**Kick-off: base for a raised floor support pedestal**

Our flooring customers lay access floors in server rooms and offices, on a 600 mm grid, with cables and cooling air underneath. They buy adjustable heads already and need the fixed lower half of the pedestal: the base that stands on the concrete slab and carries the head. We plan for 200,000 a year.

**Fits**
- The head has an M20 x 2.5 stud (ISO 261, 6g) and one M20 nut (ISO 4032). The stud reaches 100 mm into the base at the lowest setting and 50 mm at the highest.
- The fitter must set the height without turning the head, which has to stay lined up with its panels.
- At the highest setting the head's top is 90 mm above the base. Play may let it rock no more than 4 mm from side to side.
- The top of the base is 460 mm above the slab, within 1 mm, and the base stands upright within 0.5 degrees.
- Installers use floor adhesive or M8 anchors. Anchors alone must be enough.
- An earth lead with an M6 lug connects to the base, which must drain static from the head.

**Loads, taken at the top of the base**
- Working load is 4 kN downward, up to 25 mm off the axis, where a panel corner bears. During laying nothing holds the head sideways, and this load must leave no lasting lean.
- In the finished floor, where the panels hold the head sideways, the base must carry 8 kN at the same offset without collapse.
- Before the panels are down, it must take a 100 N sideways push at the top.

**Limits**
- Footprint within a 120 mm circle, to leave room for services.
- Mass up to 0.8 kg; fitters carry them by the box.
- Dry indoor air after a damp building phase. No red rust on the outside for ten years.

We have the usual resources of a metal hardware firm: machining, casting, plastics moulding, laser cutting, presswork, several kinds of welding, tube and bar work, and outside platers and painters.

## Design

**What the load does to a slim column**

Straight down, 4 kN is easy. The 25 mm offset is what matters: it puts 100 N·m into the top of the base, and while the floor is being laid nothing props the head. The base is then a flagpole with a weight hung off one side, and the sway adds to the offset. The worst place is the foot of the column and whatever it stands on. Once the panels hold the head, the load doubles but the sway goes.

The sideways push asks something else. A base of about 0.7 kg on a foot of 50 mm radius topples at 6.7 N x 50 / 460 = 0.7 N, so weight does nothing and the fixing does everything.

**Taking the stud**

A thread in the base would remove most of the play, but the head would have to turn to change height, which the brief forbids. So the stud slides in a plain bore, and the nut rests on the base's top face. The fitter turns the nut with a spanner, 2.5 mm a turn, while the head stays lined up.

The simplest column is then a round tube whose bore is the guide and whose end is the nut's seat. The alternative is a wider, thinner tube, say 32 x 1.5 mm, with a cap to guide the stud. It has twice the stiffness (I of 16,750 mm⁴ against 8,113 for the tube below), but needs a third piece and a second joint on each of 200,000 bases. I take the plain tube and accept less reserve while the top is free.

The bore is the tightest choice. Stud crests measure 19.62 to 19.96 mm. A 24 x 2 tube has a 20.0 mm bore, which 0.1 mm of tolerance can jam. A 25 x 2 tube has 21 mm, and the head would rock over 6 mm. I choose 20.2 mm within 0.1. The widest bore on the thinnest stud gives 0.68 mm of play. Over 50 mm of stud, with the head 90 mm up, that is 0.34 + 0.68 x 90 / 50 = 1.56 mm each way, or 3.1 mm in all. The tightest pair still clears by 0.14 mm.

With 24 mm outside, the wall is 1.9 mm. That is no catalogue size, but 200,000 x 0.4575 m is over 90 km a year, enough for a mill run ordered by its bore, with the inner seam scarfed so that the stud passes.

**Is 24 x 1.9 enough?**

The section is 132 mm², with a modulus W of 676 mm³. In E355 steel, yield 355 MPa:

- Top free, 4 kN: the column buckles at π²EI/4L² = 20 kN. On a rigid foot the top sways 7.7 mm; with the foot's own give I estimate 9.7 mm. The moment at the foot is 4,000 x 34.7 mm = 139 N·m, so the stress is 205 + 30 = 235 MPa.
- Head held, 8 kN: 200 N·m at the top gives 296 + 61 = 356 MPa. The outer fibre just yields, but the section needs about 330 N·m to bend fully plastic.

Aluminium of the same size would buckle at 6.7 kN and sway about 46 mm under 4 kN, so it is out. A 2.5 mm steel wall round the same bore makes the tube 0.64 kg, and with a 0.2 kg foot the base passes 0.8 kg.

**A small foot that must not dish**

The foot has to turn 139 N·m into the slab within a small circle. A raised, domed centre would have to bridge the axial load as well, so I keep the seat under the tube level with the rim. It bears straight on the concrete, at 4,000 / 822 mm² = 4.9 MPa if spread over the whole seat. Only the bending has to travel outward.

A thick flat disc would do that, but I want to join the tube in one stroke by ring projection welding, which likes thicknesses within about two to one. Against a 1.9 mm wall that stops the plate at 3.8 mm. An arc weld would free the thickness, but means 75 mm of seam on every base, 15 km a year. So the plate is 3.5 mm S420MC forming steel, stiffened by shape: a ring bead 2 mm high on a 48 mm circle, and eight radial ribs 1.8 mm high running out from it.

I estimate 270 to 310 MPa in the seat with the top free at 4 kN, on anchors alone. A head at its highest setting leans as well, which lengthens the arm at the foot from 34.7 to about 43 mm, so in an upright base the seat sees up to 310 x 43 / 34.7 = 384 MPa. S355MC, yield 355 MPa, could keep a lean there; S420MC, yield 420 MPa, leaves 9%. But the 0.5 degrees of lean that the brief allows moves the head's top, 550 mm up, by another 4.8 mm, and 310 x 47.8 / 34.7 = 427 MPa is past that yield. Bending stress goes with the inverse square of thickness, so a 3 mm plate would see about 455 to 520 MPa at that setting and keep a lean even in this steel.

The diameter follows from the axis outward. The flat seat is 33.9 mm across, which leaves 4.9 mm round the tube. The bead's outer flank ends at a radius of 31 mm. An M8 washer, 16 mm across, centred at 40 mm covers 32 to 48 mm. The rim is at 50 mm, so the foot is 100 mm across.

Four 10 mm anchor holes and four 6.6 mm earth holes alternate every 45 degrees on the 80 mm circle, with a rib between each two. Each hole has a flat 17 mm across round it. An M6 screw goes through an earth hole into the slab and clamps the lug, since there is no room for a nut underneath. Under the 100 N push, 46 N·m over a 78 mm lever puts roughly 300 N on each of the two far anchors.

**Making 200,000**

The plate is blanked from coil with its 10 mm centre hole, embossed in one stroke, then pierced with the eight outer holes, so that forming cannot pull them out of shape. It is tumbled to take off burrs. This asks for one thickness throughout, so bead and ribs are hollow below, and for radii of at least one thickness: 10 mm over the crowns and 3.5 mm at the roots. S420MC needs more press force than S355MC and springs back further, which the embossing tool must allow for. Adhesive fills the hollows and keys the foot down.

The tube is sawn and faced at both ends to 457.5 mm. The top edges are broken by only 0.2 mm, because the nut's countersink can open to 21.6 mm and the seat left is then 1 mm wide. Centred, 4 kN over those 71 mm² is 56 MPa. The lower end is bevelled 30 degrees to a 0.5 mm land at the bore, where the weld current starts.

The upset uses 1 mm of tube. Part of that metal fills the bevel and the rest forms a 1.7 mm fillet inside the bore, far below the stud.

Zinc goes on after welding, because the weld needs bare steel. Paint would insulate the earth path, and hot-dip zinc, at some 50 microns a side, would take most of the 0.14 mm clearance. I specify 8 microns, electroplated and yellow passivated, which takes about 0.02 mm of it at the bore's mouth. The centre hole drains the tube.

**Order of assembly**

1. Wash both pieces and lay the plate, ribs up, over the welder's pin in its centre hole.
2. Clamp the tube in the jaws, bevel down, within 0.3 mm of centre and 0.2 degrees of square.
3. Weld, forging down to a stop at 460 mm. Check squareness and rocking, and bend samples to failure.
4. Plate, passivate, gauge bore and height, pack in boxes printed with the load warning given below.

On site the base is fixed, the earth lead clamped, the head dropped in and levelled, and the panels laid.

**Check against the brief**

- Height 460 mm within 1 mm: set by the weld stop; to be confirmed by gauging.
- Upright within 0.5 degrees: the jaws hold 0.2; to be tested on welded samples.
- Stud reach of 50 to 100 mm, head not turned: met; the bore is clear for about 455 mm.
- Rock of 4 mm: met, 3.1 mm from play.
- 4 kN off-centre, top free, no lasting lean: the tube is below yield by calculation. The seat is not shown to hold: with the head at its highest I estimate 384 MPa in an upright base and 427 in one leaning 0.5 degrees, against a yield of 420, and the notch at the weld's toe will pass yield locally. A thicker plate or a stronger steel must be worked out before release, then tested.
- 8 kN with the head held: the tube's section holds by calculation, with its edge just at yield under the nut, and the foot gets only about half of the 200 N·m, less than with the top free. The nut's one-sided pressure on its 1 mm seat is to be worked out; the stud's side pressure in the bore is to be tested.
- 100 N push: 68 MPa in the tube and an estimated 140 MPa in the seat; to be tested.
- Adhesive or M8 anchors: holes and washer room are there. Anchor and glue strength on site concrete to be tested.
- Earth and static: continuous plated steel with M6 holes; resistance to be tested. A glued base still needs one drilled hole for its earth screw.
- Footprint: met, 100 mm in a 120 mm circle. Mass: met, 0.68 kg against 0.8.
- Ten years without red rust: to be tested. The depth of the bore stays unplated.
- 200,000 a year: the processes suit it; cost not worked out.

Three weak spots remain. With the top free there is no factor of two: at 8 kN the sway passes 20 mm and the moment reaches 360 N·m, more than the tube can carry. I estimate it folds just under 6 kN, and near 5 kN with the head at its highest, where the load's arm at the foot grows to about 50 mm and 250 N·m takes the tube past yield, at 370 + 38 = 408 MPa. A fitter could fall with it, so each box carries a printed warning that nothing over 4 kN may bear on a base until the panels all round hold its head. A warning can't prevent the overload, so the buyer must still be asked what to allow for during laying; anything over 4 kN needs a stiffer column and foot. With the head at its highest, the seat's steel has only 9% in hand over an estimated stress, and nothing if the base leans its full 0.5 degrees, so the seat must be strengthened and welded samples must still be tested for lean at that setting. And plated zinc can grow whiskers, which cooling air can carry into servers, so halls that ban it need another finish. Which halls do is a question for the buyer, and the finish isn't settled until it is answered.

design.py (build123d, millimetres) builds the pieces and their assembly, and ends with product, the parts list, where each made piece names the folder of its shop programs. Its other words: bodies: what moves as one, the first standing still; joins: how the copies of a body hold; order: each copy with the way it comes from, and how far; stands: false if it is held, hung or bolted down; mounted: what a wall, door or bench holds; set: formed after fitting; part_of: the larger machine; carries: the load of its use; yearly: how many are made in a year; spec: the ratings, loads, sizes and flows of such a product; tools: tool points with their payload.

FILE: design.py
"""Raised floor pedestal base: a tube welded to an embossed foot plate."""
from build123d import *


HEIGHT = 460
STEEL = "structural steel S355"  # E355 tube
PLATE_STEEL = "structural steel S420MC"  # forming strip; S355MC could yield under the tube with the head at its highest
ZINC_UM = 8

# Tube, EN 10305-3: its bore guides the head's M20 stud over 50 or more, its top bears the ISO 4032 M20 nut
TUBE_D = 24
TUBE_WALL = 1.9  # ordered by its bore, within 0.1, with the inner seam scarfed
BORE_D = TUBE_D - 2 * TUBE_WALL
EDGE_BREAK = 0.2  # both edges of the top end

# Ring projection weld. The welder's jaws hold the tube over the pin in the plate's centre hole,
# within 0.3 and square within 0.2 degrees, and forge it down to a stop at the finished height.
WELD_LAND = 0.5  # the ring at the bore's edge where the current starts
WELD_BEVEL = 30  # degrees, from the land outward; it fills as the end is forged
UPSET = 1  # length that the weld uses up
FLASH = 1.7  # the rest of the upset metal, a fillet inside the bore

# Foot plate: the seat inside the ring bead lies level with the rim, so it bears on the slab
PLATE_D = 100
SHEET = 3.5
BEAD_CIRCLE = 48
BEAD_HEIGHT = 2
RIB_COUNT = 8
RIB_HEIGHT = 1.8
RIB_NOSE = 39  # from the axis to the centre of a rib's round end
CROWN_R = 10  # across the top of bead and ribs
ROOT_R = SHEET  # where they leave the flat
FORM_DEPTH = 30  # of the embossing punch and die

HOLE_CIRCLE = 80
HOLE_COUNT = 4  # of each size
ANCHOR_D = 10  # M8 floor anchor, ISO 273 coarse
EARTH_D = 6.6  # M6 screw into the slab with the earth lug under its head, ISO 273 medium
DRAIN_D = 10  # centres the plate in the press and the welder, and drains the tube in plating

TUBE_LENGTH = HEIGHT - SHEET
ANCHOR_HOLES = PolarLocations(HOLE_CIRCLE / 2, HOLE_COUNT, start_angle=180 / HOLE_COUNT)
EARTH_HOLES = PolarLocations(HOLE_CIRCLE / 2, HOLE_COUNT)


def embossed_form(diameter, inset):
    """A round block whose top is the plate's upper face (inset 0) or its underside (inset SHEET)."""
    crown = CROWN_R - inset
    with BuildPart() as rib:
        with BuildSketch():
            with BuildLine():
                side = Polyline((RIB_NOSE + crown, 0), (BEAD_CIRCLE / 2, 0), (BEAD_CIRCLE / 2, crown), (RIB_NOSE, crown))
                RadiusArc(side @ 1, side @ 0, crown)
            make_face()
        revolve(axis=Axis.X, revolution_arc=180)
    with BuildPart() as form:
        with BuildSketch(Plane.XY.offset(SHEET - inset)):
            Circle(diameter / 2)
        extrude(amount=-FORM_DEPTH)
        with Locations((0, 0, SHEET + BEAD_HEIGHT - CROWN_R)):
            Torus(BEAD_CIRCLE / 2, crown)
        with Locations((0, 0, SHEET + RIB_HEIGHT - CROWN_R)), PolarLocations(0, RIB_COUNT, start_angle=180 / RIB_COUNT):
            add(rib.part)
        flats = form.faces().filter_by(Plane.XY).group_by(Axis.Z)[-1]
        roots = flats.edges().sort_by(SortBy.LENGTH)[:-1]  # all but the rim
        valleys = form.edges().filter_by(GeomType.BSPLINE)  # where the ribs run into the bead
        fillet(roots + valleys, ROOT_R + inset)
    return form.part


def make_foot_plate():
    upper, under = embossed_form(PLATE_D, 0), embossed_form(PLATE_D, SHEET)
    with BuildPart() as plate:
        add(upper)
        add(under, mode=Mode.SUBTRACT)  # bead and ribs are hollow underneath
        with ANCHOR_HOLES:
            Hole(ANCHOR_D / 2)
        with EARTH_HOLES:
            Hole(EARTH_D / 2)
        Hole(DRAIN_D / 2)
    return plate.part


def make_tube():
    with BuildPart() as tube:
        with BuildSketch():
            Circle(TUBE_D / 2)
            Circle(BORE_D / 2, mode=Mode.SUBTRACT)
        extrude(amount=TUBE_LENGTH)
        chamfer(tube.edges().group_by(Axis.Z)[-1], EDGE_BREAK)
        with BuildSketch(Plane.XZ):
            Polygon((BORE_D / 2 - FLASH, 0), (BORE_D / 2, 0), (BORE_D / 2, FLASH), align=None)
        revolve(axis=Axis.Z)
    return tube.part


if __name__ == "__main__":
    foot_plate, tube = make_foot_plate(), make_tube()
    assembly = Compound(children=[
        Location((0, 0, 0)) * foot_plate,  # Foot plate-1
        Location((0, 0, SHEET)) * tube,  # Tube-1
    ])

FINISH = "#b5ab78 zinc steel"
# The rating holds in the laid floor, whose panels bring the load and hold the head sideways: there the
# pedestal bears twice as much. With its top still free it bears the rating itself, but no such overload.
RATED_N = 4000  # working point load of the floor
OFF_CENTRE = 25  # where one panel's corner bears on the head
SIDE_N = 100  # a push at the top before the panels hold it

product = {
    "name": "Raised floor pedestal base, 460 mm",
    "yearly": 200000,
    "part_of": "raised access floor",
    "pieces": {
        "Foot plate": {"folder": "foot_plate", "material": PLATE_STEEL, "finish": FINISH},
        "Tube": {"folder": "tube", "material": STEEL, "finish": FINISH, "set": True},  # its foot is upset in welding
    },
    "bodies": {"base": ["Foot plate-1", "Tube-1"]},
    "joins": [["Tube-1", "Foot plate-1", "weld"]],  # ring projection weld through the whole wall
    "order": [
        {"put": ["Foot plate-1"]},
        {"put": ["Tube-1"], "from": [0, 0, 1], "travel": 20},
    ],
    "stands": False,  # it stands loose while it is set out, but carries load only when fixed
    "mounted": ["Foot plate-1"],  # glued or anchored to the slab
    "carries": [{"on": ["Tube-1"], "newtons": RATED_N}],
    "spec": {
        "size": [PLATE_D, PLATE_D, HEIGHT],
        "grams": 680,
        "mates": [["Foot plate-1", f"PCD {HOLE_CIRCLE}"]],
        "swap": {"pull": [0, 0, 1], "grip": "Tube-1", "tools": True},  # once panels, head and anchors or glue are off
        "loads": [
            {"on": "Tube-1", "newtons": RATED_N, "way": [0, 0, -1], "at": [OFF_CENTRE, 0, HEIGHT]},
            {"on": "Tube-1", "newtons": SIDE_N, "way": [1, 0, 0], "at": [0, 0, HEIGHT]},
        ],
    },
}
